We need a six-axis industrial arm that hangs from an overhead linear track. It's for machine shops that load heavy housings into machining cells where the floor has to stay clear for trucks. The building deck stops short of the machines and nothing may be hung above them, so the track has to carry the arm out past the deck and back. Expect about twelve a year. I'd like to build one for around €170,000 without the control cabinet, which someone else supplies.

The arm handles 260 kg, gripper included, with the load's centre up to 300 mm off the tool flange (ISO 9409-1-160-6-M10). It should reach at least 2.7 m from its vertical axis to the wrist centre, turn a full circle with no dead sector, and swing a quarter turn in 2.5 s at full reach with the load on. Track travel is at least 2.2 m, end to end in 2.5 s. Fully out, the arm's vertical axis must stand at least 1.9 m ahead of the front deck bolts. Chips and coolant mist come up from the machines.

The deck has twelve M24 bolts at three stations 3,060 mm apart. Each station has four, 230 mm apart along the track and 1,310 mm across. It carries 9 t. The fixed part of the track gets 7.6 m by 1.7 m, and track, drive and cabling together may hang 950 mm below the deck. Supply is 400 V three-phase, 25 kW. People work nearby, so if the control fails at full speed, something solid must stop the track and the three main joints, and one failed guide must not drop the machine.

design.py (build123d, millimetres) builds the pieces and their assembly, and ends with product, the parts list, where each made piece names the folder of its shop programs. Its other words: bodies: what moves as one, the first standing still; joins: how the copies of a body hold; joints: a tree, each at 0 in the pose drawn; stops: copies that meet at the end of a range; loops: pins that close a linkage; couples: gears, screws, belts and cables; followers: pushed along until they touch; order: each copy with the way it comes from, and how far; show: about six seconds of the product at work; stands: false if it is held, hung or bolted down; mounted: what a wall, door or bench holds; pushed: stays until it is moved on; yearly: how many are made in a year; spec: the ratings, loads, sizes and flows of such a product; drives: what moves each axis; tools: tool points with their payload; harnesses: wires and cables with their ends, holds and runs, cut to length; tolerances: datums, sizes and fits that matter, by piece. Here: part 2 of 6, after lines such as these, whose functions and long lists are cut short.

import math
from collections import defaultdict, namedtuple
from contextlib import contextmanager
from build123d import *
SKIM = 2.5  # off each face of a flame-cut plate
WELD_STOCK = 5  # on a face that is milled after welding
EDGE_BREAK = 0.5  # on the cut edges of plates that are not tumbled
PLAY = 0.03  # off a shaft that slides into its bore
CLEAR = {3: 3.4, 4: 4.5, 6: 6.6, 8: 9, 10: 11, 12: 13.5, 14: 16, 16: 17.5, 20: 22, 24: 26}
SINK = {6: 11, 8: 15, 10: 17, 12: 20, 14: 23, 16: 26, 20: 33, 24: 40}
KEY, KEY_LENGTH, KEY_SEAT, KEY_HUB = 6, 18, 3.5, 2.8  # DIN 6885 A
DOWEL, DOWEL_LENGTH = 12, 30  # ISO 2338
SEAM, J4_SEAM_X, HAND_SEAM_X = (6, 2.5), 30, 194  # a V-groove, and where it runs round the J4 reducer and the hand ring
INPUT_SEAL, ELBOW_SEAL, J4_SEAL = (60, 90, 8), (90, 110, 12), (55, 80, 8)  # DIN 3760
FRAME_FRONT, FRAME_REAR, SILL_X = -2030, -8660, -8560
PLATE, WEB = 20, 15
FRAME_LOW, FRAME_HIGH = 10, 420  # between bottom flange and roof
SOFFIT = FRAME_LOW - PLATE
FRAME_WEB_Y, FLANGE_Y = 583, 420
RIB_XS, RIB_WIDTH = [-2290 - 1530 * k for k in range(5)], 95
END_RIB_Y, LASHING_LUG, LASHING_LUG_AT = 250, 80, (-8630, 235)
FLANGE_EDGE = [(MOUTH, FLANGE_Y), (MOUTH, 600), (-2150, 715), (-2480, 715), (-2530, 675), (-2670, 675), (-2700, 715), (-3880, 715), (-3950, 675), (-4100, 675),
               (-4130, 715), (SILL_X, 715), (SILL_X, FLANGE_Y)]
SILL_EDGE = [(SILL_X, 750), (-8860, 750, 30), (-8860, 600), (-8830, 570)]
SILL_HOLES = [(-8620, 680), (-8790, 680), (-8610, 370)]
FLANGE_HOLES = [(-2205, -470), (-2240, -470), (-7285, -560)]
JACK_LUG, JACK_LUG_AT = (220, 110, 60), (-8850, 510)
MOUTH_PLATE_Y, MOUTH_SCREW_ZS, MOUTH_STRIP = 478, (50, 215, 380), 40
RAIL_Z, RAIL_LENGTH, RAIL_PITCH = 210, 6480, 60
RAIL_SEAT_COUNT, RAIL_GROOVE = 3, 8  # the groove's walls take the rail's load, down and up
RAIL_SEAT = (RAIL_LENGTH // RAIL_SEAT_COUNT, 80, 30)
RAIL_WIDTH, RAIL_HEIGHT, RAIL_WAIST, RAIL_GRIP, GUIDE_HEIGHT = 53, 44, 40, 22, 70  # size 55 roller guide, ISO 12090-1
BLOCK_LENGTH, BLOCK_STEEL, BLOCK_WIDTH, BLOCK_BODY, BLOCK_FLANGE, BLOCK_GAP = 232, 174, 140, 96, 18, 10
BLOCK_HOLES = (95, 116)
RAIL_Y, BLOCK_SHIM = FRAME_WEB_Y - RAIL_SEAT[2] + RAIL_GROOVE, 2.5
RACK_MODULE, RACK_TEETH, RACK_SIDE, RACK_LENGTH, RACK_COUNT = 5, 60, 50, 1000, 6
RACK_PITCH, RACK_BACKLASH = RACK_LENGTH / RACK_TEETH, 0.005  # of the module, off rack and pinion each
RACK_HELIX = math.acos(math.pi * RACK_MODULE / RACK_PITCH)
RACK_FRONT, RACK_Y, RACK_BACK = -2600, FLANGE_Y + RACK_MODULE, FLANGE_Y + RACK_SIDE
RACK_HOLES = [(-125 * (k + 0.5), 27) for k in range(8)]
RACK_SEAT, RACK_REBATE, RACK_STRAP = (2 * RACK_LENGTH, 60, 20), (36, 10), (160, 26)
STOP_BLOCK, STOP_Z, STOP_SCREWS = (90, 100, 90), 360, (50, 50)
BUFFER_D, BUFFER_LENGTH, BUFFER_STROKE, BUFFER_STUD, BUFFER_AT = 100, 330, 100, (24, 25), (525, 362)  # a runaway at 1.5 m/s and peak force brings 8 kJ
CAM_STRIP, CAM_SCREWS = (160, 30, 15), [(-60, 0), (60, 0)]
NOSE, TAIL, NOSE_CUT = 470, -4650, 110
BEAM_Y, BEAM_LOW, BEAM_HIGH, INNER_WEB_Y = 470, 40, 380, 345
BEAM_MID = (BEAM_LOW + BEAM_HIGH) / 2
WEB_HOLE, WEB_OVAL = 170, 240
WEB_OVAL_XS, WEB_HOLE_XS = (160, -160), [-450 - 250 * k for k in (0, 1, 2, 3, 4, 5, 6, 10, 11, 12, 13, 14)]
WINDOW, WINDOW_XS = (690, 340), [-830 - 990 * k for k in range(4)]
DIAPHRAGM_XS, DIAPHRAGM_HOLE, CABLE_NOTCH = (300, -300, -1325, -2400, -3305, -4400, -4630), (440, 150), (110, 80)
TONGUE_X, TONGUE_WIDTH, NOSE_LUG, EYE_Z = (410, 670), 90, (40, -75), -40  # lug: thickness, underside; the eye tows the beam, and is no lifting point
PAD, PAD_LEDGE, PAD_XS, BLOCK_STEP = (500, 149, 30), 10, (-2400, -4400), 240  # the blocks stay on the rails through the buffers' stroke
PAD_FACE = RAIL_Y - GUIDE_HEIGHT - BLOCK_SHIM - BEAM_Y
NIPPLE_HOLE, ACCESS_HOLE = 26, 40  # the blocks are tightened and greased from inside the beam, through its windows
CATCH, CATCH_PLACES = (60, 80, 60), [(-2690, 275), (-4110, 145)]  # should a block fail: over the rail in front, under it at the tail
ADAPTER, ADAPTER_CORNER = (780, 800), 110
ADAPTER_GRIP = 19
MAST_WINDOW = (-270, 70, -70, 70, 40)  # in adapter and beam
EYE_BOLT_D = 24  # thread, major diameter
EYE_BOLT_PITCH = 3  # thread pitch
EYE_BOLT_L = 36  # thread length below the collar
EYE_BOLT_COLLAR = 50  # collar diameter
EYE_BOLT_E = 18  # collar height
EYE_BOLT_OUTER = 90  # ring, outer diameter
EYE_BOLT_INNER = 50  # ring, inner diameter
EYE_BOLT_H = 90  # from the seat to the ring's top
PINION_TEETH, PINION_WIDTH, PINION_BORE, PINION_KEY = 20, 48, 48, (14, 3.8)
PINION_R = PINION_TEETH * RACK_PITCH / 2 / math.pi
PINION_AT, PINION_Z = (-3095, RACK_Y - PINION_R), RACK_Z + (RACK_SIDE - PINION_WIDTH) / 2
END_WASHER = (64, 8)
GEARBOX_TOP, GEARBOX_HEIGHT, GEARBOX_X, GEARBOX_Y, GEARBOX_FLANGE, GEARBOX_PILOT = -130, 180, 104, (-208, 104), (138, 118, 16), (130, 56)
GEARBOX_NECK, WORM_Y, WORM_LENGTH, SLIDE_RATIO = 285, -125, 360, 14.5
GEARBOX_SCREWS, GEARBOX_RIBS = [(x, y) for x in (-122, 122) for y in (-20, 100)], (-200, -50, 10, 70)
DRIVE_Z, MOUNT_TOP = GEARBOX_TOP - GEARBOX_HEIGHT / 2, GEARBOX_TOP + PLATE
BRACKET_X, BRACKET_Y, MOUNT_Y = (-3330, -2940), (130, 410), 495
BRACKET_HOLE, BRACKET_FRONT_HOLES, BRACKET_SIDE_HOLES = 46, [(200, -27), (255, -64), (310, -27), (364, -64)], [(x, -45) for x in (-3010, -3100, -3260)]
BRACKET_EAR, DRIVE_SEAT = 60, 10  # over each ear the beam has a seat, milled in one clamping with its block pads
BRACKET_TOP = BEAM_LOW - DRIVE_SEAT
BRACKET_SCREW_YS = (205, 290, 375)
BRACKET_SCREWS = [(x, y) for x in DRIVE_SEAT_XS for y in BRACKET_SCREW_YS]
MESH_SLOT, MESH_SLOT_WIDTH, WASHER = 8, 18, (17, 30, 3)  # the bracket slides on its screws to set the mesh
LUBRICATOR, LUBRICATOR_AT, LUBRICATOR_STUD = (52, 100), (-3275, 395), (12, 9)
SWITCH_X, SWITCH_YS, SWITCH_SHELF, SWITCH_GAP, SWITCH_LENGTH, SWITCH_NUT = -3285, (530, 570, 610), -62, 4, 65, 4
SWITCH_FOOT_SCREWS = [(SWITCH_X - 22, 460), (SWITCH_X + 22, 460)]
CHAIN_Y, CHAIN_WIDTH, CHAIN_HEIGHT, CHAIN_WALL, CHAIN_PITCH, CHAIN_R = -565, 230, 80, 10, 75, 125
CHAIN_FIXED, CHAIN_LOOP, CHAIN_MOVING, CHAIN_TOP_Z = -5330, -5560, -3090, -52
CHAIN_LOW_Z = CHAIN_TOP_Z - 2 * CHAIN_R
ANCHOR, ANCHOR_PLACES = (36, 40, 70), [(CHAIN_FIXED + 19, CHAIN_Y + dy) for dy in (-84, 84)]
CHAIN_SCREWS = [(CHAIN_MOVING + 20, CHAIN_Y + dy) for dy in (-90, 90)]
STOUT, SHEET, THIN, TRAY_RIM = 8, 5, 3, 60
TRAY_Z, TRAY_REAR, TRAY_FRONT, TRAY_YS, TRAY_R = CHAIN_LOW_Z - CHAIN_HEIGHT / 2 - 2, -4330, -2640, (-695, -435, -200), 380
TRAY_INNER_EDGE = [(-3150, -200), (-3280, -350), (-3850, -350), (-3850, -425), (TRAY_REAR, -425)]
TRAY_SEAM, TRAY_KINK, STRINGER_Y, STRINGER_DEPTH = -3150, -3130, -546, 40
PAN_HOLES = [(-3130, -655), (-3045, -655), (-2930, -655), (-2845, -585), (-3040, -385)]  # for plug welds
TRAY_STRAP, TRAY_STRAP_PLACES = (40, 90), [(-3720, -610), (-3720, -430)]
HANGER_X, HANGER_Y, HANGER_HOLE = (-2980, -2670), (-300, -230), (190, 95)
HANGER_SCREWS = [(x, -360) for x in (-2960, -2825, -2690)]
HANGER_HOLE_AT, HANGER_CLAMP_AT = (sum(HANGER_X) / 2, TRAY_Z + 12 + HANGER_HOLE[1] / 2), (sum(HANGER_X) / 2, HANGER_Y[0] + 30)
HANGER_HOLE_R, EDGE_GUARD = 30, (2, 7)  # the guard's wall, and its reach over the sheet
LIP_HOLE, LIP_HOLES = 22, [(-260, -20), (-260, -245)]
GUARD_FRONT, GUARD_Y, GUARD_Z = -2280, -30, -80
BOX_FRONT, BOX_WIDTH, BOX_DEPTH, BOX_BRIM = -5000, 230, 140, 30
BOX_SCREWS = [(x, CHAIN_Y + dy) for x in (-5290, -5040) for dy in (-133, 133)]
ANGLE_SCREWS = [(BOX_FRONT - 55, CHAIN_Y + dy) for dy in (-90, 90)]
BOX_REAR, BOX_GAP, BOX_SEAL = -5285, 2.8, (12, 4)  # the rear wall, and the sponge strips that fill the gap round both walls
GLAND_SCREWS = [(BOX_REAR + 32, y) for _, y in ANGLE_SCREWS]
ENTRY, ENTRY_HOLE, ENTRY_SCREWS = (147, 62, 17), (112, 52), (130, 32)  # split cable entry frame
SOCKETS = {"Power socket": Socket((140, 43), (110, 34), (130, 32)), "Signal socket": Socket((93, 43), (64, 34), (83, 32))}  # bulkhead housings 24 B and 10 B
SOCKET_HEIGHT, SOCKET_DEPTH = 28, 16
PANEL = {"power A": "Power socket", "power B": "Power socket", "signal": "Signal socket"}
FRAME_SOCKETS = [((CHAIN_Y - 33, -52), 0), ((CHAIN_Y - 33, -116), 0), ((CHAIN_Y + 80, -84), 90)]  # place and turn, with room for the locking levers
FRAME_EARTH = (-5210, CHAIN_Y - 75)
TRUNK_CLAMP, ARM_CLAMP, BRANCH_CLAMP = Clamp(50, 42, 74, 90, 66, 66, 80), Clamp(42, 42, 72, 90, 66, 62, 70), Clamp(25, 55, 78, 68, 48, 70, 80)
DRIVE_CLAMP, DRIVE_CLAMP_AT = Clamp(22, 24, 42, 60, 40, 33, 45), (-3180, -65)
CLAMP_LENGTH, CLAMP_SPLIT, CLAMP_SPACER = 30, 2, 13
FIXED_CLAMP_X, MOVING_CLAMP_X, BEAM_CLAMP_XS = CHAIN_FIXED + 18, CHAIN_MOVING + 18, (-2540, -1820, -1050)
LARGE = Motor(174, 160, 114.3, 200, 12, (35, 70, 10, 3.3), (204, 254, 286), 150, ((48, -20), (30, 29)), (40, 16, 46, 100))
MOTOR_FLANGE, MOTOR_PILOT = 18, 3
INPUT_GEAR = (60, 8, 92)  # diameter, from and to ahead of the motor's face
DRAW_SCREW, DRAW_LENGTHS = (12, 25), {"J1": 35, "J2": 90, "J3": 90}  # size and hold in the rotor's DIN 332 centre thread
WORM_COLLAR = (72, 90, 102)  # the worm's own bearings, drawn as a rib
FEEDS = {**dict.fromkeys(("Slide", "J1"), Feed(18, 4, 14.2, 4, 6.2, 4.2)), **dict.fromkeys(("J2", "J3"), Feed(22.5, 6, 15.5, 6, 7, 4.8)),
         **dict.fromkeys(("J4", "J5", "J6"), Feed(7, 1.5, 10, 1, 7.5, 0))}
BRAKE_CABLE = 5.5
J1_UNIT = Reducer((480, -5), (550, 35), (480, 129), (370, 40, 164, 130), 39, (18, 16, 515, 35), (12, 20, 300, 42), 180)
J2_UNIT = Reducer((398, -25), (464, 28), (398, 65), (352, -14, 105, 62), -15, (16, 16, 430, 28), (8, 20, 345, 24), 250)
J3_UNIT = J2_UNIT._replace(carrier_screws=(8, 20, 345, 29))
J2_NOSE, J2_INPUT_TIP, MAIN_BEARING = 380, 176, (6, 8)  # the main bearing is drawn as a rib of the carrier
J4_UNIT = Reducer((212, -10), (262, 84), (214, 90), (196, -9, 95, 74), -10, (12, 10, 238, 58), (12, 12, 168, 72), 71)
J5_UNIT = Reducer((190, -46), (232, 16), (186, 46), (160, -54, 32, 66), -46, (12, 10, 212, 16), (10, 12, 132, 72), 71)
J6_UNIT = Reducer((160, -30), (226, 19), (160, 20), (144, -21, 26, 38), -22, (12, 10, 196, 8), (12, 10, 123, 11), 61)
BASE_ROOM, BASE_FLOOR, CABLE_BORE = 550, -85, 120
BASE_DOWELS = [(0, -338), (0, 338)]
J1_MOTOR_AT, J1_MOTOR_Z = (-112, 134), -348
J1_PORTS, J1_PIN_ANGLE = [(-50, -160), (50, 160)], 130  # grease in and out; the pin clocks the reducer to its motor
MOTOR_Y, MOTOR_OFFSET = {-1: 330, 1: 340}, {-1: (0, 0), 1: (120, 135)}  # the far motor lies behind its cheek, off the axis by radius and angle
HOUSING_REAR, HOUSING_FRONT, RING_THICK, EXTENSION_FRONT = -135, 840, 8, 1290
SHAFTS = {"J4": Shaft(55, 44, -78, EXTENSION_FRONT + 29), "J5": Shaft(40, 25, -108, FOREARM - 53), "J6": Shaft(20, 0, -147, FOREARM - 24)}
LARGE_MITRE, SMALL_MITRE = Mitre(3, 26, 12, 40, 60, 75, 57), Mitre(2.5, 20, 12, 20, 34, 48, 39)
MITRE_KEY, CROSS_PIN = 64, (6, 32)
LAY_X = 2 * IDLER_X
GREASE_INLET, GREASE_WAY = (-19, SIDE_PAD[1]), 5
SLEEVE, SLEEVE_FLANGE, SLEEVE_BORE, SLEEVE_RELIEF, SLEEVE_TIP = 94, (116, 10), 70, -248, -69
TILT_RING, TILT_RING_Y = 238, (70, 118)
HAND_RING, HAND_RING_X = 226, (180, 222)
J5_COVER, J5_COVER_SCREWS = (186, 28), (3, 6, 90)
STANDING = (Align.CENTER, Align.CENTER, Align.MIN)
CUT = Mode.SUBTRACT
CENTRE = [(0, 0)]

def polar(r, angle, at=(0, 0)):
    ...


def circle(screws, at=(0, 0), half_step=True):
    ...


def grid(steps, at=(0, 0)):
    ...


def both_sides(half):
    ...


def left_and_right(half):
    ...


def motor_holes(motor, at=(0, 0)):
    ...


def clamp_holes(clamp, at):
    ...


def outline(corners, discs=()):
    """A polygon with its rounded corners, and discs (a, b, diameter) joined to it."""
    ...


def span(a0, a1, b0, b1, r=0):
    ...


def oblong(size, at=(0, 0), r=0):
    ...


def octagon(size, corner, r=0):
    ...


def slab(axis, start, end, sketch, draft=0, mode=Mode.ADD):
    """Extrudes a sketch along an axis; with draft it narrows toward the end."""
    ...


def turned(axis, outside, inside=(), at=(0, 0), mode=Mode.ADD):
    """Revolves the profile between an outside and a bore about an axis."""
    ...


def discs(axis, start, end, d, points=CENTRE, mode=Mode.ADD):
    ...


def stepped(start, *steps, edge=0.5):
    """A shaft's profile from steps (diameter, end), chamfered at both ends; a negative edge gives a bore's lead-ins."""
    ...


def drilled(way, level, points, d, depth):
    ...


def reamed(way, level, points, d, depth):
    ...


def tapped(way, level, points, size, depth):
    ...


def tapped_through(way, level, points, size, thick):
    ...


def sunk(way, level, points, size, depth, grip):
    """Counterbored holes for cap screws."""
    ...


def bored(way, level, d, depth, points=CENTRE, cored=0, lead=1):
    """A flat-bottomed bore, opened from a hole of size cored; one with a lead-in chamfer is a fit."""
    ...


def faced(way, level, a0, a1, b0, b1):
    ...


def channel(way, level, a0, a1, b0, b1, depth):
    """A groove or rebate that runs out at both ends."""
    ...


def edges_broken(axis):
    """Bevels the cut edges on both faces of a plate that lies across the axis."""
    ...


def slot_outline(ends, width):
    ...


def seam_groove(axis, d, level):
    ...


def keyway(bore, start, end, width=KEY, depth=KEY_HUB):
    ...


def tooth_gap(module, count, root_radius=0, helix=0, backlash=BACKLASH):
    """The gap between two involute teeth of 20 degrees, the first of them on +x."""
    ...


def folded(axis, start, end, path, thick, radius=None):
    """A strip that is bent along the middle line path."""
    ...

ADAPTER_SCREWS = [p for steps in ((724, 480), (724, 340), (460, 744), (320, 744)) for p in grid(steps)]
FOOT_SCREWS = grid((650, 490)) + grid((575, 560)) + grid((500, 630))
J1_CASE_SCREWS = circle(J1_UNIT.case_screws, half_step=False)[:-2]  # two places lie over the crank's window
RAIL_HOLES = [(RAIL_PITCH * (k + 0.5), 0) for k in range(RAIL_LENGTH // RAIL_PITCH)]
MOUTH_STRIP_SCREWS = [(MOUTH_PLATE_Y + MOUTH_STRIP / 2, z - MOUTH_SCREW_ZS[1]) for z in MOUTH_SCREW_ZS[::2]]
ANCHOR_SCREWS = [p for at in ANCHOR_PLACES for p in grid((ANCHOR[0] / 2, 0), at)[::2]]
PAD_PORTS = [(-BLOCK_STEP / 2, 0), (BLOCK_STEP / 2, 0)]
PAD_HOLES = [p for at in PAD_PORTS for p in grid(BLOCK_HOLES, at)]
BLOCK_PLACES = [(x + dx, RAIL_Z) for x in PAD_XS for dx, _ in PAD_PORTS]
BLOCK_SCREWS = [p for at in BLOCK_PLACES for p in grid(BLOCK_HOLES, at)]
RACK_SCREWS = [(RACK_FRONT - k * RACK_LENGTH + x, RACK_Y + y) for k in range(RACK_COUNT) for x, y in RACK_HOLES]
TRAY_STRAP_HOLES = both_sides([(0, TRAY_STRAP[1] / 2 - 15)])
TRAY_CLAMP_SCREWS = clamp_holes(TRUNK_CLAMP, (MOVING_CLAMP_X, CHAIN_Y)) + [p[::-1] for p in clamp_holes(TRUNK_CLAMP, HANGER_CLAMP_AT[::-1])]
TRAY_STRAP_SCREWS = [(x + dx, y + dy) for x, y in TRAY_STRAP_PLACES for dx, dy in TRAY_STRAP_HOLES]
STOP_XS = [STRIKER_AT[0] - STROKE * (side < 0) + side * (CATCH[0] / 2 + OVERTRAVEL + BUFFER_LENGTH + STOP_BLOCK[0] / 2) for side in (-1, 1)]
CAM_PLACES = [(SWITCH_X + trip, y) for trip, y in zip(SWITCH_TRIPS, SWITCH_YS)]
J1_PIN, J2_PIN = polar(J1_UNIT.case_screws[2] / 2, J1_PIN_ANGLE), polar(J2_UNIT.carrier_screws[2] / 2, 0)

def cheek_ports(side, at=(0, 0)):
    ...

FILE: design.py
def make_near_frame_web():
    with BuildPart() as web:
        slab("Y", -WEB / 2, WEB / 2, span(FRAME_REAR, FRAME_FRONT, FRAME_LOW, FRAME_HIGH))
        tapped("+X", FRAME_FRONT, [(0, z) for z in MOUTH_SCREW_ZS], 8, 18)
    return web.part


def make_far_frame_web():
    with BuildPart() as web:
        add(make_near_frame_web())
        discs("Y", -WEB, WEB, CLEAR[16], [p for x in STOP_XS for p in grid(STOP_SCREWS, (x, STOP_Z))], CUT)
    return web.part


def make_near_frame_flange():
    with BuildPart() as flange:
        slab("Z", SOFFIT, FRAME_LOW, outline([(x, -y) for x, y in FLANGE_EDGE]))
        edges_broken("Z")
        tapped_through("-Z", SOFFIT, BOX_SCREWS + ANGLE_SCREWS + GLAND_SCREWS + ANCHOR_SCREWS + [FRAME_EARTH] + clamp_holes(TRUNK_CLAMP, (FIXED_CLAMP_X, CHAIN_Y)) + FLANGE_HOLES, 8, PLATE)
    return flange.part


def make_far_frame_flange():
    with BuildPart() as flange:
        slab("Z", SOFFIT, FRAME_LOW, outline(FLANGE_EDGE))
        edges_broken("Z")
        tapped_through("-Z", SOFFIT, RACK_SCREWS, 12, PLATE)
        tapped_through("-Z", SOFFIT, [(x + dx, y) for x, y in CAM_PLACES for dx, _ in CAM_SCREWS], 8, PLATE)
    return flange.part


def make_frame_rib():
    with BuildPart() as rib:
        slab("X", -PLATE / 2, PLATE / 2, span(-RIB_WIDTH / 2, RIB_WIDTH / 2, FRAME_LOW, FRAME_HIGH))
        edges_broken("X")
    return rib.part


def make_frame_end_plate():
    with BuildPart() as plate:
        slab("X", FRAME_REAR - PLATE, FRAME_REAR, span(-FRAME_WEB_Y - WEB, FRAME_WEB_Y + WEB, FRAME_LOW, FRAME_HIGH))
        edges_broken("X")
    return plate.part


def make_frame_sill():
    with BuildPart() as sill:
        slab("Z", SOFFIT, FRAME_LOW, outline(both_sides(SILL_EDGE)))
        discs("Z", SOFFIT, FRAME_LOW, CLEAR[24], both_sides(SILL_HOLES), CUT)
        edges_broken("Z")
    return sill.part


def make_jack_lug():
    with BuildPart() as lug:
        Box(*JACK_LUG, align=STANDING)
        tapped_through("+Z", JACK_LUG[2], [(-JACK_LUG[0] / 4, 0)], 24, JACK_LUG[2])
    return lug.part


def make_lashing_lug():
    """Stands out along y from the frame's web."""
    with BuildPart() as lug:
        slab("X", -PLATE / 2, PLATE / 2, outline(both_sides([(0, LASHING_LUG / 2), (LASHING_LUG, LASHING_LUG / 2, 30)])))
        discs("X", -PLATE / 2, PLATE / 2, CLEAR[24], [(LASHING_LUG / 2, 0)], CUT)
    return lug.part


def mouth_outline(outer):
    half = (FRAME_HIGH - FRAME_LOW) / 2 - 8
    return span(MOUTH_PLATE_Y, outer, -half, half, 5)


def make_mouth_plate():
    with BuildPart() as plate:
        slab("X", 0, WEB, mouth_outline(FRAME_WEB_Y + WEB + 5))
        edges_broken("X")
        drilled("+X", WEB, [(FRAME_WEB_Y + WEB / 2, z - MOUTH_SCREW_ZS[1]) for z in MOUTH_SCREW_ZS], CLEAR[8], WEB + 1)
        tapped_through("+X", WEB, MOUTH_STRIP_SCREWS, 8, WEB)
    return plate.part


def make_mouth_strip():
    with BuildPart() as strip:
        slab("X", WEB, 2 * WEB, mouth_outline(MOUTH_PLATE_Y + MOUTH_STRIP))
        edges_broken("X")
        drilled("+X", 2 * WEB, MOUTH_STRIP_SCREWS, CLEAR[8], WEB + 1)
    return strip.part


def make_rail_seat():
    """Faced with its groove, since the blocks pass close over its shoulders."""
    (length, width, thick), half = RAIL_SEAT, RAIL_WIDTH / 2 + PLAY
    with BuildPart() as bar:
        slab("Z", 0, thick + WELD_STOCK, span(0, length, -width / 2, width / 2))
        channel("+Z", thick + WELD_STOCK, 0, length, -width / 2 - 2, width / 2 + 2, WELD_STOCK)
        channel("+Z", thick, 0, length, -half, half, RAIL_GROOVE)
        tapped_through("+Z", thick - RAIL_GROOVE, [p for p in RAIL_HOLES if p[0] < length], 14, thick - RAIL_GROOVE)
    return bar.part


def make_rack_seat():
    """The rack's back bears on the rebate's wall at y = 0."""
    (length, width, thick), (land, depth) = RACK_SEAT, RACK_REBATE
    with BuildPart() as bar:
        slab("Z", 0, thick, span(-length, 0, land - width, land))
        channel("+Z", thick, -length, 0, 0, land + 2, depth)
        drilled("+Z", thick - depth, [(x - RACK_FRONT, RACK_BACK - y) for x, y in RACK_SCREWS if x > RACK_FRONT - length], CLEAR[12], thick - depth + 1)
    return bar.part


def make_block_shim():
    """Ground to the measured difference between the widths of frame and beam."""
    with BuildPart() as shim:
        slab("Z", GUIDE_HEIGHT, GUIDE_HEIGHT + BLOCK_SHIM, oblong((BLOCK_STEEL, BLOCK_WIDTH - 2), r=4))
        discs("Z", GUIDE_HEIGHT, GUIDE_HEIGHT + BLOCK_SHIM, CLEAR[14], grid(BLOCK_HOLES), CUT)
        discs("Z", GUIDE_HEIGHT, GUIDE_HEIGHT + BLOCK_SHIM, CLEAR[8], CENTRE, CUT)
    return shim.part


def rail_section(play=0):
    w, n, h = RAIL_WIDTH / 2 + play, RAIL_WAIST / 2 + play, RAIL_HEIGHT
    half = [(w, 0), (w, 0.35 * h), (n, 0.5 * h), (n, 0.62 * h), (w, 0.77 * h), (w, 0.9 * h + play), (w - 0.1 * h, h + play)]
    return outline(left_and_right(half))


def make_guide_rail():
    with BuildPart() as rail:
        slab("X", 0, RAIL_LENGTH, rail_section())
        with Locations(*[(x, 0, RAIL_HEIGHT) for x, _ in RAIL_HOLES]):
            CounterBoreHole(CLEAR[14] / 2, SINK[14] / 2, RAIL_HEIGHT - RAIL_GRIP, RAIL_HEIGHT)
    return rail.part


def make_guide_block():
    with BuildPart() as block:
        slab("Z", BLOCK_GAP, GUIDE_HEIGHT, oblong((BLOCK_STEEL, BLOCK_BODY)))
        slab("Z", GUIDE_HEIGHT - BLOCK_FLANGE, GUIDE_HEIGHT, oblong((BLOCK_STEEL, BLOCK_WIDTH)))
        slab("Z", BLOCK_GAP, GUIDE_HEIGHT - 2, oblong((BLOCK_LENGTH, BLOCK_BODY - 2), r=4))  # end caps and seals
        slab("X", -BLOCK_LENGTH, BLOCK_LENGTH, rail_section(0.15), mode=CUT)
        discs("Z", 0, GUIDE_HEIGHT, 14, grid(BLOCK_HOLES), CUT)
        discs("Z", 0, GUIDE_HEIGHT, GREASE_WAY, CENTRE, CUT)
    return block.part


def make_rack():
    """Pitch line along x, teeth toward -y; both ends lie in the middle of a gap."""
    m, flare, pitch = RACK_MODULE, math.tan(math.radians(20)) / math.cos(RACK_HELIX), RACK_PITCH
    half, root, lean = pitch / 4 + RACK_BACKLASH * m / 2, 1.25 * m, RACK_SIDE * math.tan(RACK_HELIX)
    with BuildLine() as tooth:
        Polyline(*left_and_right([(pitch / 2, root), (pitch / 2 - half + root * flare, root), (pitch / 2 - half - m * flare, -m)]))
    with BuildLine() as back:
        Polyline((0, root), (0, RACK_SIDE - m), (-RACK_LENGTH, RACK_SIDE - m), (-RACK_LENGTH, root))
    teeth = [edge.moved(Pos(-(k + 0.5) * pitch, 0)) for k in range(RACK_TEETH) for edge in tooth.edges()]
    with BuildPart() as rack:
        extrude(Face(Wire([*teeth, *back.edges()])).moved(Pos(-lean / 2, 0)), math.hypot(lean, RACK_SIDE), dir=(lean, 0, RACK_SIDE))
        discs("Z", 0, RACK_SIDE, CLEAR[12], RACK_HOLES, CUT)
    return rack.part


def make_rack_strap():
    """Joins two racks under their end screws."""
    with BuildPart() as strap:
        slab("Z", -THIN, 0, oblong(RACK_STRAP, r=4))
        discs("Z", -THIN, 0, CLEAR[12], left_and_right([(RACK_HOLES[0][0], 0)]), CUT)
    return strap.part


def make_stop_block():
    with BuildPart() as block:
        Box(*STOP_BLOCK)
        tapped("+Y", STOP_BLOCK[1] / 2, grid(STOP_SCREWS), 16, 30)
        for side, way in ((1, "+X"), (-1, "-X")):
            tapped(way, side * STOP_BLOCK[0] / 2, [(BUFFER_AT[0] - FRAME_WEB_Y + STOP_BLOCK[1] / 2, BUFFER_AT[1] - STOP_Z)], BUFFER_STUD[0], BUFFER_STUD[1] + 5)
    return block.part


def make_buffer():
    with BuildPart() as buffer:
        turned("Z", stepped(-BUFFER_STUD[1], (BUFFER_STUD[0], 0), (BUFFER_D, BUFFER_LENGTH - BUFFER_STROKE - 20), (36, BUFFER_LENGTH - 20), (BUFFER_D - 30, BUFFER_LENGTH), edge=1))
    return buffer.part


def make_cam_strip():
    with BuildPart() as strip:
        Box(*CAM_STRIP, align=STANDING)
        sunk("+Z", CAM_STRIP[2], CAM_SCREWS, 8, 9, CAM_STRIP[2] - 9)
    return strip.part


def box_wall(face, foot, thick):
    """An end wall of the junction box, with a foot that lies under the frame."""
    top, inset = SOFFIT - thick / 2, THIN / 2 + BOX_GAP
    folded("Y", CHAIN_Y - BOX_WIDTH / 2 + inset, CHAIN_Y + BOX_WIDTH / 2 - inset, [(face + foot, top), (face, top), (face, SOFFIT - BOX_DEPTH + inset)], thick)


def make_socket_angle():
    with BuildPart() as angle:
        box_wall(BOX_FRONT - SHEET / 2, -75, SHEET)
        discs("Z", SOFFIT - SHEET, SOFFIT, CLEAR[8], ANGLE_SCREWS, CUT)
        for piece, (at, turn) in zip(PANEL.values(), FRAME_SOCKETS):
            _, insert, holes = (size[::-1] if turn else size for size in SOCKETS[piece])
            slab("X", BOX_FRONT - SHEET, BOX_FRONT, oblong((insert[0] + 2, insert[1] + 2), at, 2), mode=CUT)
            tapped_through("+X", BOX_FRONT, grid(holes, at), 4, SHEET)
    return angle.part


def make_gland_plate():
    at = (CHAIN_Y, CHAIN_TOP_Z)
    with BuildPart() as plate:
        box_wall(BOX_REAR + THIN / 2, 45, THIN)
        discs("Z", SOFFIT - THIN, SOFFIT, CLEAR[8], GLAND_SCREWS, CUT)
        slab("X", BOX_REAR, BOX_REAR + THIN, oblong(ENTRY_HOLE, at, 4), mode=CUT)
        tapped_through("-X", BOX_REAR, grid(ENTRY_SCREWS, at), 4, THIN)
    return plate.part


def make_cable_entry():
    """Stands on z = 0. Its slit grommets have a hole for each cable, and these are drawn as one"""
    with BuildPart() as frame:
        slab("Z", 0, ENTRY[2], oblong(ENTRY, r=5))
        turned("Z", stepped(0, (TRUNK_CLAMP.bore - 1.5, ENTRY[2]), edge=-1), mode=CUT)
        discs("Z", 0, ENTRY[2], CLEAR[4], grid(ENTRY_SCREWS), CUT)
    return frame.part


def make_box_seal():
    """Stuck inside the cover, from x = 0 on."""
    (width, thick), half, low = BOX_SEAL, (BOX_WIDTH - THIN) / 2, SOFFIT - BOX_DEPTH + THIN / 2
    with BuildPart() as strip:
        slab("X", 0, width, outline(left_and_right([(half, low, 1.2 * THIN), (half, SOFFIT), (half - thick, SOFFIT), (half - thick, low + thick)])))
    return strip.part


def make_junction_box_cover():
    half, top, low = BOX_WIDTH / 2, SOFFIT - THIN / 2, SOFFIT - BOX_DEPTH
    hat = [(-half - BOX_BRIM, top), (-half, top), (-half, low), (half, low), (half, top), (half + BOX_BRIM, top)]
    with BuildPart() as cover:
        folded("X", CHAIN_FIXED + 1, BOX_FRONT, [(CHAIN_Y + y, z) for y, z in hat], THIN)
        edges_broken("X")
        for side in (-1, 1):
            y, z = CHAIN_Y + side * (half + BOX_BRIM), SOFFIT - THIN
            slab("X", CHAIN_FIXED, BOX_FRONT + 1, outline([(y, z), (y, z + EDGE_BREAK), (y - side * EDGE_BREAK, z)][::side]), mode=CUT)
        discs("Z", SOFFIT - THIN, SOFFIT, CLEAR[8], BOX_SCREWS, CUT)
    return cover.part


# ================================================================ beam
BEAM_EDGE = [(NOSE, INNER_WEB_Y), (NOSE - NOSE_CUT, BEAM_Y), (TAIL, BEAM_Y)]


def make_beam_top_plate():
    with BuildPart() as plate:
        slab("Z", BEAM_HIGH - PLATE, BEAM_HIGH, outline(both_sides(BEAM_EDGE)))
        edges_broken("Z")
        tapped_through("+Z", BEAM_HIGH, [p for x in BEAM_CLAMP_XS for p in clamp_holes(TRUNK_CLAMP, (x, 0))], 8, PLATE)
    return plate.part


def make_beam_bottom_plate():
    with BuildPart() as plate:
        with BuildSketch(Plane.XY.offset(BEAM_LOW)):
            add(outline(both_sides(BEAM_EDGE)))
            with Locations(*[(x, 0) for x in WINDOW_XS]):
                RectangleRounded(*WINDOW, 20, mode=CUT)
            add(span(*MAST_WINDOW), mode=CUT)
        extrude(amount=PLATE)
        edges_broken("Z")
        tapped_through("-Z", BEAM_LOW, ADAPTER_SCREWS, 20, PLATE)
        tapped_through("-Z", BEAM_LOW, BRACKET_SCREWS, 16, PLATE)
        tapped_through("-Z", BEAM_LOW, HANGER_SCREWS, 12, PLATE)
    return plate.part


def beam_web(front):
    with BuildPart() as web:
        with BuildSketch(Plane.XZ):
            add(span(TAIL, front, BEAM_LOW + PLATE, BEAM_HIGH - PLATE))
            with Locations(*[(x, BEAM_MID) for x in WEB_HOLE_XS]):
                Circle(WEB_HOLE / 2, mode=CUT)
            with Locations(*[(x, BEAM_MID) for x in WEB_OVAL_XS]):
                SlotOverall(WEB_OVAL, WEB_HOLE, mode=CUT)
        extrude(amount=WEB / 2, both=True)
    return web.part


def make_beam_outer_web():
    with BuildPart() as web:
        add(beam_web(NOSE - NOSE_CUT))
        discs("Y", -WEB, WEB, CLEAR[14], BLOCK_SCREWS, CUT)
        discs("Y", -WEB, WEB, NIPPLE_HOLE, BLOCK_PLACES, CUT)
        edges_broken("Y")
    return web.part


def make_beam_inner_web():
    with BuildPart() as web:
        add(beam_web(NOSE))
        discs("Y", -WEB, WEB, ACCESS_HOLE, BLOCK_SCREWS + BLOCK_PLACES, CUT)
        edges_broken("Y")
    return web.part


def make_beam_diaphragm():
    with BuildPart() as diaphragm:
        with BuildSketch(Plane.YZ):
            add(span(WEB - INNER_WEB_Y, INNER_WEB_Y - WEB, BEAM_LOW + PLATE, BEAM_HIGH - PLATE))
            with Locations((0, BEAM_MID - CABLE_NOTCH[1] / 2)):
                SlotOverall(*DIAPHRAGM_HOLE, mode=CUT)
            with Locations((0, BEAM_HIGH - PLATE)):
                RectangleRounded(CABLE_NOTCH[0], 2 * CABLE_NOTCH[1], 30, mode=CUT)
        extrude(amount=WEB / 2, both=True)
    return diaphragm.part


def make_block_pad():
    """The beam bears on the blocks' sides by the rebate's wall."""
    (length, width, thick), top = PAD, BLOCK_WIDTH / 2 + PAD_LEDGE
    with BuildPart() as pad:
        slab("Z", 0, thick, span(-length / 2, length / 2, top - width, top))
        channel("+Z", thick, -length / 2, length / 2, -BLOCK_WIDTH / 2 - 2, BLOCK_WIDTH / 2, thick - PAD_FACE)
        drilled("+Z", PAD_FACE, PAD_HOLES, CLEAR[14], PAD_FACE + 1)
        tapped_through("+Z", PAD_FACE, PAD_PORTS, 8, PAD_FACE)
    return pad.part


def make_catch():
    with BuildPart() as catch:
        Box(*CATCH)
    return catch.part


def make_nose_tongue():
    with BuildPart() as tongue:
        slab("Z", BEAM_LOW - PLATE, BEAM_LOW, span(*TONGUE_X, -TONGUE_WIDTH / 2, TONGUE_WIDTH / 2))
    return tongue.part


def make_nose_lug():
    thick, low = NOSE_LUG
    with BuildPart() as lug:
        slab("X", TONGUE_X[1], TONGUE_X[1] + thick, span(-TONGUE_WIDTH / 2, TONGUE_WIDTH / 2, low, BEAM_LOW))
        tapped_through("+X", TONGUE_X[1] + thick, [(0, EYE_Z)], EYE_BOLT_D, thick)
    return lug.part


def make_eye_bolt_bolt():
    wire = (EYE_BOLT_OUTER - EYE_BOLT_INNER) / 2
    middle = EYE_BOLT_H - EYE_BOLT_OUTER / 2
    with BuildPart() as bolt:
        Cylinder(EYE_BOLT_D / 2, EYE_BOLT_L, align=(Align.CENTER, Align.CENTER, Align.MAX))
        chamfer(bolt.faces().sort_by(Axis.Z)[0].edges(), EYE_BOLT_PITCH * 0.6)
        # the collar rises as a cone into the ring
        Cylinder(EYE_BOLT_COLLAR / 2, 0.45 * EYE_BOLT_E, align=(Align.CENTER, Align.CENTER, Align.MIN))
        with Locations((0, 0, 0.45 * EYE_BOLT_E)):
            Cone(0.49 * EYE_BOLT_COLLAR, 0.28 * wire, 0.55 * EYE_BOLT_E, align=(Align.CENTER, Align.CENTER, Align.MIN))
        with Locations(Location((0, 0, middle), (90, 0, 0))):
            Torus(EYE_BOLT_OUTER / 2 - wire / 2, wire / 2)
    return bolt.part


def make_adapter_plate():
    with BuildPart() as plate:
        slab("Z", -SKIM, BEAM_LOW + SKIM, octagon(ADAPTER, ADAPTER_CORNER, 20))
        slab("Z", -SKIM, BEAM_LOW + SKIM, span(*MAST_WINDOW), mode=CUT)
        for way, level in (("+Z", BEAM_LOW), ("-Z", 0)):
            faced(way, level, -ADAPTER[0], ADAPTER[0], -ADAPTER[1], ADAPTER[1])
        edges_broken("Z")
        sunk("-Z", 0, ADAPTER_SCREWS, 20, BEAM_LOW - ADAPTER_GRIP, ADAPTER_GRIP)
        tapped_through("-Z", 0, FOOT_SCREWS, 20, BEAM_LOW)
        reamed("-Z", 0, BASE_DOWELS, DOWEL, DOWEL_LENGTH / 2 + 1)
    return plate.part


# ================================================================ slide drive
def make_drive_seat():
    with BuildPart() as bar:
        slab("Z", BRACKET_TOP - WELD_STOCK, BEAM_LOW, span(-BRACKET_EAR / 2, BRACKET_EAR / 2, *BRACKET_Y))
        faced("-Z", BRACKET_TOP, -BRACKET_EAR, BRACKET_EAR, 0, BEAM_Y)
        drilled("-Z", BRACKET_TOP, [(0, y) for y in BRACKET_SCREW_YS], CLEAR[16], DRIVE_SEAT + 1)
    return bar.part


def bracket_face(way, level):
    """The welded bracket is stress-relieved; its two faces are then milled parallel within 0.03, and left bare."""
    faced(way, level, BRACKET_X[0] - 3 * BRACKET_EAR, BRACKET_X[1] + 3 * BRACKET_EAR, 0, MOUNT_Y + BRACKET_EAR)


def make_drive_bracket_top():
    low = BRACKET_TOP - PLATE
    with BuildPart() as plate:
        slab("Z", low, BRACKET_TOP + WELD_STOCK, span(BRACKET_X[0] - BRACKET_EAR, BRACKET_X[1] + BRACKET_EAR, *BRACKET_Y, 10))
        bracket_face("+Z", BRACKET_TOP)
        for x, y in BRACKET_SCREWS:
            slab("Z", low, BRACKET_TOP, slot_outline([(x, y - MESH_SLOT / 2), (x, y + MESH_SLOT / 2)], MESH_SLOT_WIDTH), mode=CUT)
        edges_broken("Z")
    return plate.part


def make_drive_bracket_side():
    with BuildPart() as plate:
        slab("Y", BRACKET_Y[0], BRACKET_Y[0] + PLATE, span(*BRACKET_X, MOUNT_TOP, BRACKET_TOP - PLATE))
        discs("Y", *BRACKET_Y, BRACKET_HOLE, BRACKET_SIDE_HOLES, CUT)
        edges_broken("Y")
        tapped_through("-Y", BRACKET_Y[0], clamp_holes(DRIVE_CLAMP, DRIVE_CLAMP_AT), 8, PLATE)
    return plate.part


def make_drive_bracket_front():
    with BuildPart() as plate:
        slab("X", BRACKET_X[1] - PLATE, BRACKET_X[1], span(BRACKET_Y[0] + PLATE, BRACKET_Y[1], MOUNT_TOP, BRACKET_TOP - PLATE))
        discs("X", *BRACKET_X, BRACKET_HOLE, BRACKET_FRONT_HOLES, CUT)
    return plate.part


def make_gearbox_mount():
    with BuildPart() as plate:
        slab("Z", GEARBOX_TOP - WELD_STOCK, MOUNT_TOP, span(*BRACKET_X, BRACKET_Y[0] - 10, MOUNT_Y, 10))
        bracket_face("-Z", GEARBOX_TOP)
        edges_broken("Z")
        bored("-Z", GEARBOX_TOP, GEARBOX_PILOT[0], PLATE + 0.5, [PINION_AT], cored=GEARBOX_PILOT[0] - 2 * WELD_STOCK)
        tapped_through("-Z", GEARBOX_TOP, [(PINION_AT[0] + x, PINION_AT[1] + y) for x, y in GEARBOX_SCREWS] + [LUBRICATOR_AT], 12, PLATE)
        tapped_through("-Z", GEARBOX_TOP, SWITCH_FOOT_SCREWS, 8, PLATE)
    return plate.part

def make_slide_gearbox_housing():
    """The output runs along z through the origin, the worm along x."""
    top, (near, far), (length, width, thick), worm = GEARBOX_HEIGHT / 2, GEARBOX_Y, GEARBOX_FLANGE, (WORM_Y, 0)
    with BuildPart() as housing:
        slab("Z", -top, top, span(-GEARBOX_X, GEARBOX_X, near, far, 14))
        slab("Z", top - thick, top, span(-length, length, near, width, 10))
        for y in GEARBOX_RIBS:
            slab("Y", y - 5, y + 5, outline(left_and_right([(GEARBOX_X + 8, 6 - top), (length - 4, top - thick)])))
        slab("X", -GEARBOX_NECK, -GEARBOX_X, oblong((LARGE.flange, LARGE.flange), worm, 10))
        turned("Z", stepped(-top - 10, (GEARBOX_PILOT[0], top + GEARBOX_PILOT[1]), edge=3))
        discs("X", 0, GEARBOX_X + 16, 110, [worm])
        turned("X", stepped(-GEARBOX_NECK, (LARGE.pilot, MOTOR_PILOT + 1 - GEARBOX_NECK), (INPUT_GEAR[0] + 1, WORM_LENGTH + 1 - GEARBOX_NECK), edge=0), at=worm, mode=CUT)
        discs("X", WORM_COLLAR[1] - 0.05 - GEARBOX_NECK, WORM_COLLAR[2] + 0.05 - GEARBOX_NECK, WORM_COLLAR[0] + 0.2, [worm], CUT)
        turned("Z", stepped(-26, (-2 * WORM_Y - INPUT_GEAR[0] + 2, 26), (PINION_BORE + 13, top + GEARBOX_PILOT[1]), edge=0), mode=CUT)
        discs("X", -GEARBOX_NECK, 26 - GEARBOX_NECK, LARGE.screw, motor_holes(LARGE, worm), CUT)
        discs("Z", top - thick, top, CLEAR[12], GEARBOX_SCREWS, CUT)
    return housing.part


def make_slide_gearbox_output():
    shoulder, (width, depth) = PINION_Z - DRIVE_Z, PINION_KEY
    end = shoulder + PINION_WIDTH - 1
    with BuildPart() as output:
        turned("Z", stepped(-25.9, (-2 * WORM_Y - INPUT_GEAR[0] - 1, 25.9), (PINION_BORE + 12, shoulder), (PINION_BORE, end)))
        slab("Z", shoulder + 3, end - 3, span(0, PINION_BORE / 2 + depth - 0.3, -width / 2, width / 2))
        discs("Z", end - 38, end, 16, mode=CUT)
    return output.part


def make_slide_pinion():
    """At half its height the first tooth lies on +x."""
    twist = math.degrees(PINION_WIDTH * math.tan(RACK_HELIX) / PINION_R)
    section = tooth_gap(RACK_MODULE, PINION_TEETH, 0.3 * RACK_MODULE, RACK_HELIX, RACK_BACKLASH).face().rotate(Axis.Z, twist / 2)
    gap = Solid.extrude_linear_with_rotation(section, (0, 0, 0), (0, 0, PINION_WIDTH), -twist)
    with BuildPart() as pinion:
        turned("Z", stepped(0, (2 * (PINION_R + RACK_MODULE) - 0.2, PINION_WIDTH), edge=0), stepped(0, (PINION_BORE, PINION_WIDTH), edge=-1))
        with PolarLocations(0, PINION_TEETH):
            add(gap, mode=CUT)
        keyway(PINION_BORE, 0, PINION_WIDTH, *PINION_KEY)
    return pinion.part


def make_lubricator():
    (d, length), (stud, reach) = LUBRICATOR, LUBRICATOR_STUD
    with BuildPart() as cartridge:
        turned("Z", [(stud, -reach), (stud, 0), (22, 0), (22, 8), (d, 22), (d, length - 3), (d - 6, length)])
    return cartridge.part


def make_rack_brush():
    """Stands on the gearbox mount; its bristles, which reach into the teeth, are left off"""
    (stud, reach), low = LUBRICATOR_STUD, PINION_Z - MOUNT_TOP
    with BuildPart() as brush:
        turned("Z", stepped(-reach, (stud, 0), (20, low + 1)))
        slab("Z", low, low + PINION_WIDTH, span(-15, 15, -12, FLANGE_Y - LUBRICATOR_AT[1] - 3, 3))
    return brush.part


def make_pinion_end_plate():
    with BuildPart() as plate:
        Cylinder(END_WASHER[0] / 2, END_WASHER[1], align=STANDING)
        Hole(CLEAR[16] / 2)
    return plate.part


def make_switch_bracket():
    foot, shelf = MOUNT_TOP + THIN / 2, SWITCH_SHELF - THIN / 2
    with BuildPart() as bracket:
        folded("X", SWITCH_X - 40, SWITCH_X + 40, [(MOUNT_Y - 55, foot), (MOUNT_Y, foot), (MOUNT_Y, shelf), (SWITCH_YS[-1] + 25, shelf)], THIN)
        discs("Z", MOUNT_TOP, MOUNT_TOP + THIN, CLEAR[8], SWITCH_FOOT_SCREWS, CUT)
        discs("Z", SWITCH_SHELF - THIN, SWITCH_SHELF, 18.5, [(SWITCH_X, y) for y in SWITCH_YS], CUT)
    return bracket.part


def make_limit_switch():
    with BuildPart() as switch:
        turned("Z", stepped(-SWITCH_LENGTH, (18, 0)))
    return switch.part


def make_switch_nut():
    with BuildPart() as nut:
        with BuildSketch():
            RegularPolygon(12, 6, major_radius=False)
            Circle(9, mode=CUT)
        extrude(amount=SWITCH_NUT)
    return nut.part


# ================================================================ energy chain and tray
def make_energy_chain():
    middle, half = (CHAIN_LOOP, CHAIN_TOP_Z - CHAIN_R), CHAIN_HEIGHT / 2
    links = [Location((x, CHAIN_TOP_Z)) for x in range(CHAIN_LOOP + CHAIN_PITCH // 2, CHAIN_FIXED - 30, CHAIN_PITCH)]
    links += [Location(polar(CHAIN_R, 90 + turn, middle), turn) for turn in range(18, 180, 36)]
    links += [Location((x, CHAIN_LOW_Z), 180) for x in range(CHAIN_LOOP + CHAIN_PITCH // 2, CHAIN_MOVING - 30, CHAIN_PITCH)]
    near, far = CHAIN_Y - CHAIN_WIDTH / 2, CHAIN_Y + CHAIN_WIDTH / 2
    with BuildSketch() as band:
        with Locations(middle):
            Circle(CHAIN_R + half)
            Circle(CHAIN_R - half, mode=CUT)
            Rectangle(4 * CHAIN_R, 4 * CHAIN_R, align=(Align.MIN, Align.CENTER), mode=CUT)
        add(span(CHAIN_LOOP, CHAIN_FIXED, CHAIN_TOP_Z - half, CHAIN_TOP_Z + half))
        add(span(CHAIN_LOOP, CHAIN_MOVING, CHAIN_LOW_Z - half, CHAIN_LOW_Z + half))
        with Locations(*links):
            with Locations((CHAIN_PITCH / 2, half), (CHAIN_PITCH / 2, -half)):
                Rectangle(3, half, mode=CUT)
    with BuildSketch() as bars:
        with Locations(*links):
            with Locations((0, half - CHAIN_WALL / 2 - 1)):
                Rectangle(CHAIN_PITCH - 12, CHAIN_WALL - 2)
            with Locations((0, CHAIN_WALL / 2 + 1 - half)):
                Rectangle(CHAIN_PITCH / 3, CHAIN_WALL - 2)
    with BuildPart() as chain:
        for y, side in ((near, 1), (far, -1)):
            slab("Y", y, y + side * CHAIN_WALL, band.sketch)
            slab("Z", TRAY_Z, TRAY_Z + STOUT, span(CHAIN_MOVING - 30, CHAIN_MOVING + 35, y, y + side * 40))  # end brackets
        slab("Y", near + 1, far - 1, bars.sketch)
        discs("Z", TRAY_Z, TRAY_Z + STOUT, CLEAR[8], CHAIN_SCREWS, CUT)
    return chain.part


def make_chain_anchor():
    """Hangs from z = 0. The chain's last link is pinned to it"""
    length, width, height = ANCHOR
    with BuildPart() as anchor:
        slab("Z", -STOUT, 0, oblong((length, width)))
        slab("Z", -height, 0, span(-length / 2, length / 2, width / 2 - SHEET, width / 2))
        discs("Z", -STOUT, 0, CLEAR[8], grid((length / 2, 0))[::2], CUT)
    return anchor.part


def tray_outline(rear, inner_edge):
    outer, front = TRAY_YS[0] - 10, TRAY_FRONT + 10
    return outline([(rear, outer), (front, outer, TRAY_R + 12), (front, TRAY_YS[2]), *inner_edge])


def make_tray_floor():
    with BuildPart() as floor:
        slab("Z", TRAY_Z - STOUT, TRAY_Z, tray_outline(TRAY_REAR, TRAY_INNER_EDGE))
        edges_broken("Z")
        tapped_through("-Z", TRAY_Z - STOUT, CHAIN_SCREWS + TRAY_CLAMP_SCREWS + TRAY_STRAP_SCREWS, 8, STOUT)
    return floor.part


def make_tray_pan():
    """Doubles the floor where the tray's moment passes to the hanger."""
    top = TRAY_Z - STOUT
    with BuildPart() as pan:
        slab("Z", top - STOUT, top, tray_outline(TRAY_SEAM, [(TRAY_SEAM, TRAY_YS[2])]))
        discs("Z", top - STOUT, top, CLEAR[12], PAN_HOLES + CHAIN_SCREWS + TRAY_CLAMP_SCREWS, CUT)
        edges_broken("Z")
    return pan.part


def make_tray_stringer():
    with BuildPart() as stringer:
        slab("Y", STRINGER_Y - STOUT / 2, STRINGER_Y + STOUT / 2, span(TRAY_REAR, TRAY_SEAM, TRAY_Z - STOUT - STRINGER_DEPTH, TRAY_Z - STOUT))
        edges_broken("Y")
    return stringer.part


def make_tray_strap():
    with BuildPart() as strap:
        slab("Z", -SHEET, 0, oblong(TRAY_STRAP, r=5))
        discs("Z", -SHEET, 0, CLEAR[8], TRAY_STRAP_HOLES, CUT)
    return strap.part


def make_tray_outer_rim():
    with BuildPart() as rim:
        folded("Z", TRAY_Z, TRAY_Z + TRAY_RIM, [(TRAY_REAR, TRAY_YS[0]), (TRAY_FRONT, TRAY_YS[0]), (TRAY_FRONT, TRAY_YS[2])], SHEET, TRAY_R)
        edges_broken("Z")
    return rim.part


def make_tray_inner_rim():
    """Its front end turns in to the hanger's rear lip."""
    y, lip = TRAY_YS[1] - SHEET / 2, HANGER_Y[0] + 20
    with BuildPart() as rim:
        folded("Z", TRAY_Z, TRAY_Z + TRAY_RIM, [(TRAY_REAR, y), (TRAY_KINK, y), (HANGER_X[0] - 45, lip), (HANGER_X[0] - SHEET / 2, lip)], SHEET)
    return rim.part


def make_tray_hanger():
    (rear, front), (face, lips) = HANGER_X, HANGER_Y
    with BuildPart() as hanger:
        folded("Z", TRAY_Z, BEAM_LOW - WEB, [(rear, lips), (rear, face), (front, face), (front, lips)], SHEET)
        slab("Y", face - SHEET, face + SHEET, oblong(HANGER_HOLE, HANGER_HOLE_AT, HANGER_HOLE_R), mode=CUT)
        discs("X", front - SHEET, front + SHEET, LIP_HOLE, LIP_HOLES, CUT)
    return hanger.part


def make_edge_guard():
    """A U-shaped strip that lines the hanger's hole."""
    (wall, reach), face = EDGE_GUARD, HANGER_Y[0]
    outer, hole, inner = (oblong([size + 2 * more for size in HANGER_HOLE], HANGER_HOLE_AT, HANGER_HOLE_R + more) for more in (reach, 0, -wall))
    with BuildPart() as guard:
        slab("Y", face - SHEET / 2, face + SHEET / 2, hole)
        for side in (-1, 1):
            slab("Y", face + side * SHEET / 2, face + side * (SHEET / 2 + wall), outer)
        slab("Y", face - SHEET, face + SHEET, inner, mode=CUT)
    return guard.part


def make_hanger_foot():
    with BuildPart() as foot:
        slab("Z", BEAM_LOW - WEB, BEAM_LOW, span(HANGER_X[0] - 20, HANGER_X[1] + 20, HANGER_Y[0] - 100, HANGER_Y[1] + 20, 10))
        discs("Z", BEAM_LOW - WEB, BEAM_LOW, CLEAR[12], HANGER_SCREWS, CUT)
        edges_broken("Z")
    return foot.part


def make_cable_guard_wall():
    with BuildPart() as wall:
        folded("Z", GUARD_Z, BEAM_LOW - WEB, [(HANGER_X[1] + SHEET / 2, HANGER_Y[0] + 15), (GUARD_FRONT, HANGER_Y[0] + 15), (GUARD_FRONT, GUARD_Y)], SHEET)
    return wall.part


def make_cable_guard_floor():
    rear, front, near = HANGER_X[1] + SHEET / 2, GUARD_FRONT + 10, HANGER_Y[0] + 5
    with BuildPart() as floor:
        slab("Z", GUARD_Z - SHEET, GUARD_Z, outline([(rear, near), (front, near), (front, GUARD_Y), (rear, GUARD_Y, 190)]))
        edges_broken("Z")
    return floor.part


def make_cable_clamp(clamp):
    """Stands on z = 0; the bundle runs along x. The screws draw the cap down onto the bundle until it meets their steel spacers. All is drawn as one"""
    holes, gap = clamp_holes(clamp, (0, 0)), (clamp.rise - CLAMP_SPLIT / 2, clamp.rise + CLAMP_SPLIT / 2)
    with BuildPart() as block:
        for start, end in ((0, gap[0]), (gap[1], clamp.height)):
            slab("Z", start, end, oblong((CLAMP_LENGTH, clamp.width), r=3))
        discs("Z", *gap, CLAMP_SPACER, holes)
        turned("X", stepped(-CLAMP_LENGTH / 2, (clamp.bore, CLAMP_LENGTH / 2), edge=-2), at=(0, clamp.rise), mode=CUT)
        with Locations(*[(*p, clamp.height) for p in holes]):
            CounterBoreHole(CLEAR[8] / 2, 7, clamp.height - clamp.grip)
    return block.part


def make_socket(size):
    with BuildPart() as socket:
        slab("Z", 0, 4, oblong(size.flange, r=4))
        slab("Z", 4, SOCKET_HEIGHT, oblong((size.flange[0] - 20, size.flange[1]), r=5))
        slab("Z", -SOCKET_DEPTH, 0, oblong(size.insert, r=2))
        slab("Z", SOCKET_HEIGHT - 1, SOCKET_HEIGHT, oblong(size.insert, r=2), mode=CUT)
        discs("Z", 0, 4, CLEAR[4], grid(size.screws), CUT)
    return socket.part


# ================================================================ motors and reducers
def motor_section(motor):
    return octagon((motor.body, motor.body), motor.body - (motor.circle / 2 - motor.screw) * math.sqrt(2), 6)


def make_motor_stator(motor):
    """Flange face on z = 0, shaft toward +z."""
    with BuildPart() as stator:
        slab("Z", -MOTOR_FLANGE, 0, octagon((motor.flange, motor.flange), 12))
        slab("Z", -motor.ends[0], -MOTOR_FLANGE, motor_section(motor))
        turned("Z", stepped(-1, (motor.pilot, MOTOR_PILOT)))
        turned("Z", stepped(-motor.ends[0], (motor.shaft[0] + 1, 9 - motor.ends[0]), (0.62 * motor.body + 1, -MOTOR_FLANGE), (motor.shaft[0] + 1, MOTOR_PILOT), edge=0), mode=CUT)
        discs("Z", -MOTOR_FLANGE, 0, CLEAR[motor.screw], motor_holes(motor), CUT)
    return stator.part


def make_motor_rotor(motor):
    d, length, key, depth = motor.shaft
    with BuildPart() as rotor:
        turned("Z", stepped(1 - motor.ends[1], (d, 10 - motor.ends[0]), (0.62 * motor.body, -MOTOR_FLANGE - 1), (d, length)))
        slab("Z", 12, length - 4, span(0, d / 2 + depth - 0.3, -key / 2, key / 2))
        if motor is LARGE:
            discs("Z", length - DRAW_SCREW[1] - 3, length, DRAW_SCREW[0], mode=CUT)
    return rotor.part


def socket_mouths(motor):
    """Level and place of a motor's power and encoder socket."""
    return [(width - motor.ends[1], (motor.body / 2 + width / 2, y)) for width, y in motor.sockets]


def make_motor_brake(motor):
    """The rear housing, with the angled power and encoder sockets on its +x side."""
    rear, (thread, reach, *_), (mouth, at) = -motor.ends[1], motor.plug, socket_mouths(motor)[0]
    with BuildPart() as brake:
        slab("Z", rear, -motor.ends[0], motor_section(motor))
        for width, y in motor.sockets:
            slab("Z", rear, rear + width, oblong((width + 8, width), (motor.body / 2 + width / 2 - 4, y), 7))
        discs("Z", mouth - reach, mouth, thread, [at], CUT)
        discs("Z", rear, 0, motor.shaft[0] + 1, mode=CUT)
    return brake.part


def plug_leads(axis):
    """The diameters of the leads that enter a motor's power plug."""
    feed = FEEDS[axis]
    return [feed.d] if axis == "Slide" else [feed.arm_d, BRAKE_CABLE] + [feed.arm_d, feed.arm_d, feed.earth_d] * (feed.earth_d > 0)


def make_motor_plug(motor, axis):
    """Stands on its socket's mouth. The gland's insert seals and grips each lead in a hole of its own, and a spring ring behind it bonds each screen all round"""
    (thread, reach, d, length), leads = motor.plug, plug_leads(axis)
    with BuildPart() as housing:
        turned("Z", stepped(1 - reach, (thread, 0), (d, 0.35 * length), (thread, 0.8 * length)))
        with BuildSketch(Plane.XY.offset(0.8 * length)):
            RegularPolygon(d / 2, 6)
        extrude(amount=0.2 * length)
        for k, lead in enumerate(leads):
            discs("Z", length - 1, length, lead, [polar(thread / 5 * (len(leads) > 1), k * 360 / len(leads))], CUT)
    return housing.part


def make_motor_encoder(motor):
    with BuildPart() as cap:
        discs("Z", -motor.ends[2], -motor.ends[1], motor.cap)
        fillet(cap.edges().sort_by(Axis.Z)[0], 10)
        discs("Z", -motor.ends[2], 3 - motor.ends[2], motor.cap / 2, mode=CUT)
    return cap.part


def motor_hub(end, depth):
    """A keyed hub on a large motor's shaft, measured from that motor's face."""
    (outside, start, _), (d, _, key, height) = INPUT_GEAR, LARGE.shaft
    turned("Z", stepped(start, (outside, end), edge=1))
    discs("Z", start, depth, d, mode=CUT)
    keyway(d, start, depth, key, height)


def draw_screw_seat(axis):
    return LARGE.shaft[1] - DRAW_SCREW[1] + DRAW_LENGTHS[axis]


def make_reducer_input(axis, end):
    """The draw screw pulls the bore's floor onto the end of the motor's shaft."""
    with BuildPart() as gear:
        motor_hub(end, LARGE.shaft[1])
        with Locations((0, 0, end)):
            CounterBoreHole(CLEAR[DRAW_SCREW[0]] / 2, SINK[DRAW_SCREW[0]] / 2, end - draw_screw_seat(axis))
    return gear.part


def make_slide_gearbox_worm():
    """Located by its own bearings; the motor's keyed shaft plugs into it."""
    with BuildPart() as worm:
        motor_hub(WORM_LENGTH, LARGE.shaft[1] + 1)
        discs("Z", *WORM_COLLAR[1:], WORM_COLLAR[0])
    return worm.part


def make_reducer_case(unit):
    (_, size, _, grip), rib = unit.case_screws, max(unit.carrier[1], 0) + 4
    holes = J1_CASE_SCREWS if unit is J1_UNIT else circle(unit.case_screws)
    with BuildPart() as case:
        turned("Z", stepped(unit.spigot[1], (unit.spigot[0] - PLAY, 0), unit.flange, unit.body, edge=0.8))
        discs("Z", unit.floor, unit.carrier[2] + 1, unit.carrier[0] + 1, mode=CUT)
        discs("Z", rib - 0.05, rib + MAIN_BEARING[1] + 0.05, unit.carrier[0] + MAIN_BEARING[0] + 0.2, mode=CUT)
        if unit is J1_UNIT:
            discs("Z", unit.floor, unit.carrier[2] - 1, unit.carrier[3] - 0.2)  # the centre tube keeps the grease from the cables
            discs("Z", unit.spigot[1], unit.carrier[2], CABLE_BORE, mode=CUT)
            discs("Z", unit.spigot[1], unit.floor + 0.5, INPUT_GEAR[0] + 1, [J1_MOTOR_AT], CUT)
            discs("Z", unit.spigot[1], unit.floor, GREASE_WAY, J1_PORTS, CUT)
            discs("Z", 0, DOWEL_LENGTH / 2 + 2, DOWEL, [J1_PIN], CUT)
        elif unit not in (J2_UNIT, J3_UNIT):
            discs("Z", unit.spigot[1], unit.body[1], unit.carrier[3], mode=CUT)
        discs("Z", 0, unit.flange[1], CLEAR[size], holes, CUT)
        if grip < unit.flange[1]:
            discs("Z", grip, unit.flange[1], SINK[size], holes, CUT)
        if unit is J4_UNIT:
            seam_groove("Z", unit.flange[0], J4_SEAM_X)
        if unit is J5_UNIT:
            discs("Z", 0, unit.body[1], SINK[unit.carrier_screws[1]], circle(unit.carrier_screws), CUT)
            discs("Z", 0, unit.body[1], J5_COVER_SCREWS[1], circle(J5_COVER_SCREWS), CUT)
    return case.part


def make_reducer_carrier(unit):
    (d, start, end, bore), (_, size, _, grip), holes = unit.carrier, unit.carrier_screws, circle(unit.carrier_screws)
    rib = max(start, 0) + 4
    with BuildPart() as carrier:
        turned("Z", stepped(start, (d - PLAY, rib), (d + MAIN_BEARING[0], rib + MAIN_BEARING[1]), (d - PLAY, end), edge=0.8))
        if unit in (J2_UNIT, J3_UNIT):
            turned("Z", stepped(unit.body[1] + 1, (J2_NOSE - PLAY, end), edge=0.8))
            discs("Z", start, end, GREASE_WAY, cheek_ports(1 if unit is J2_UNIT else -1), CUT)
        if unit is J2_UNIT:
            discs("Z", end - DOWEL_LENGTH / 2 - 2, end, DOWEL, [J2_PIN], CUT)
            discs("Z", start, end, INPUT_GEAR[0] + 1, [polar(MOTOR_OFFSET[1][0], -MOTOR_OFFSET[1][1])], CUT)
        turned("Z", stepped(start, (bore, end), edge=-1), mode=CUT)
        if unit is J4_UNIT:
            discs("Z", start, end, CLEAR[size], holes, CUT)
            discs("Z", start, end - grip, SINK[size], holes, CUT)
            discs("Z", end - SLEEVE_FLANGE[1] / 2, end, SLEEVE_FLANGE[0], mode=CUT)
            discs("Z", 49.9, 60.1, bore + 6, mode=CUT)
        elif unit is J5_UNIT:
            discs("Z", start, end, CLEAR[size], holes, CUT)
            discs("Z", start + grip, end, SINK[size], holes, CUT)
        else:
            discs("Z", end - 1.8 * size, end, size, holes, CUT)
    return carrier.part


def make_j4_reducer_input():
    """Its nose runs in the bearing sleeve's seal."""
    shaft, d = SHAFTS["J4"], J4_UNIT.carrier[3] - 1
    socket_end, nose = shaft.front + 1 - EXTENSION_FRONT, J4_UNIT.carrier[2] + J4_SEAL[2]
    with BuildPart() as sleeve:
        turned("Z", stepped(-8, (d, 50), (d + 6, 60), (d, 80), (J4_SEAL[0], nose), edge=1), stepped(-8, (shaft.d + PLAY, socket_end), (shaft.bore + 2, nose), edge=-1))
        keyway(shaft.d, -8, socket_end - 5)
    return sleeve.part


def make_j5_reducer_input():
    """Measured from the wrist centre."""
    d = LARGE_MITRE.bore
    with BuildPart() as shaft:
        turned("Z", stepped(40, (d, LARGE_MITRE.back), (J5_UNIT.carrier[3] - 1, TILT_RING_Y[1] + J5_UNIT.body[1] - 2)))
        slab("Z", MITRE_KEY - KEY_LENGTH / 2, MITRE_KEY + KEY_LENGTH / 2, span(0, d / 2 + KEY - KEY_SEAT, -KEY / 2, KEY / 2))
    return shaft.part


def make_j6_reducer_input():
    """Measured from the lay shaft."""
    with BuildPart() as shaft:
        turned("Z", stepped(24, (SMALL_MITRE.bore, SMALL_MITRE.back), (J6_UNIT.carrier[3] - 1, HAND_RING_X[1] - LAY_X + 15)))
        discs("X", -20, 20, CROSS_PIN[0], [(0, SMALL_MITRE.pin)], CUT)
    return shaft.part
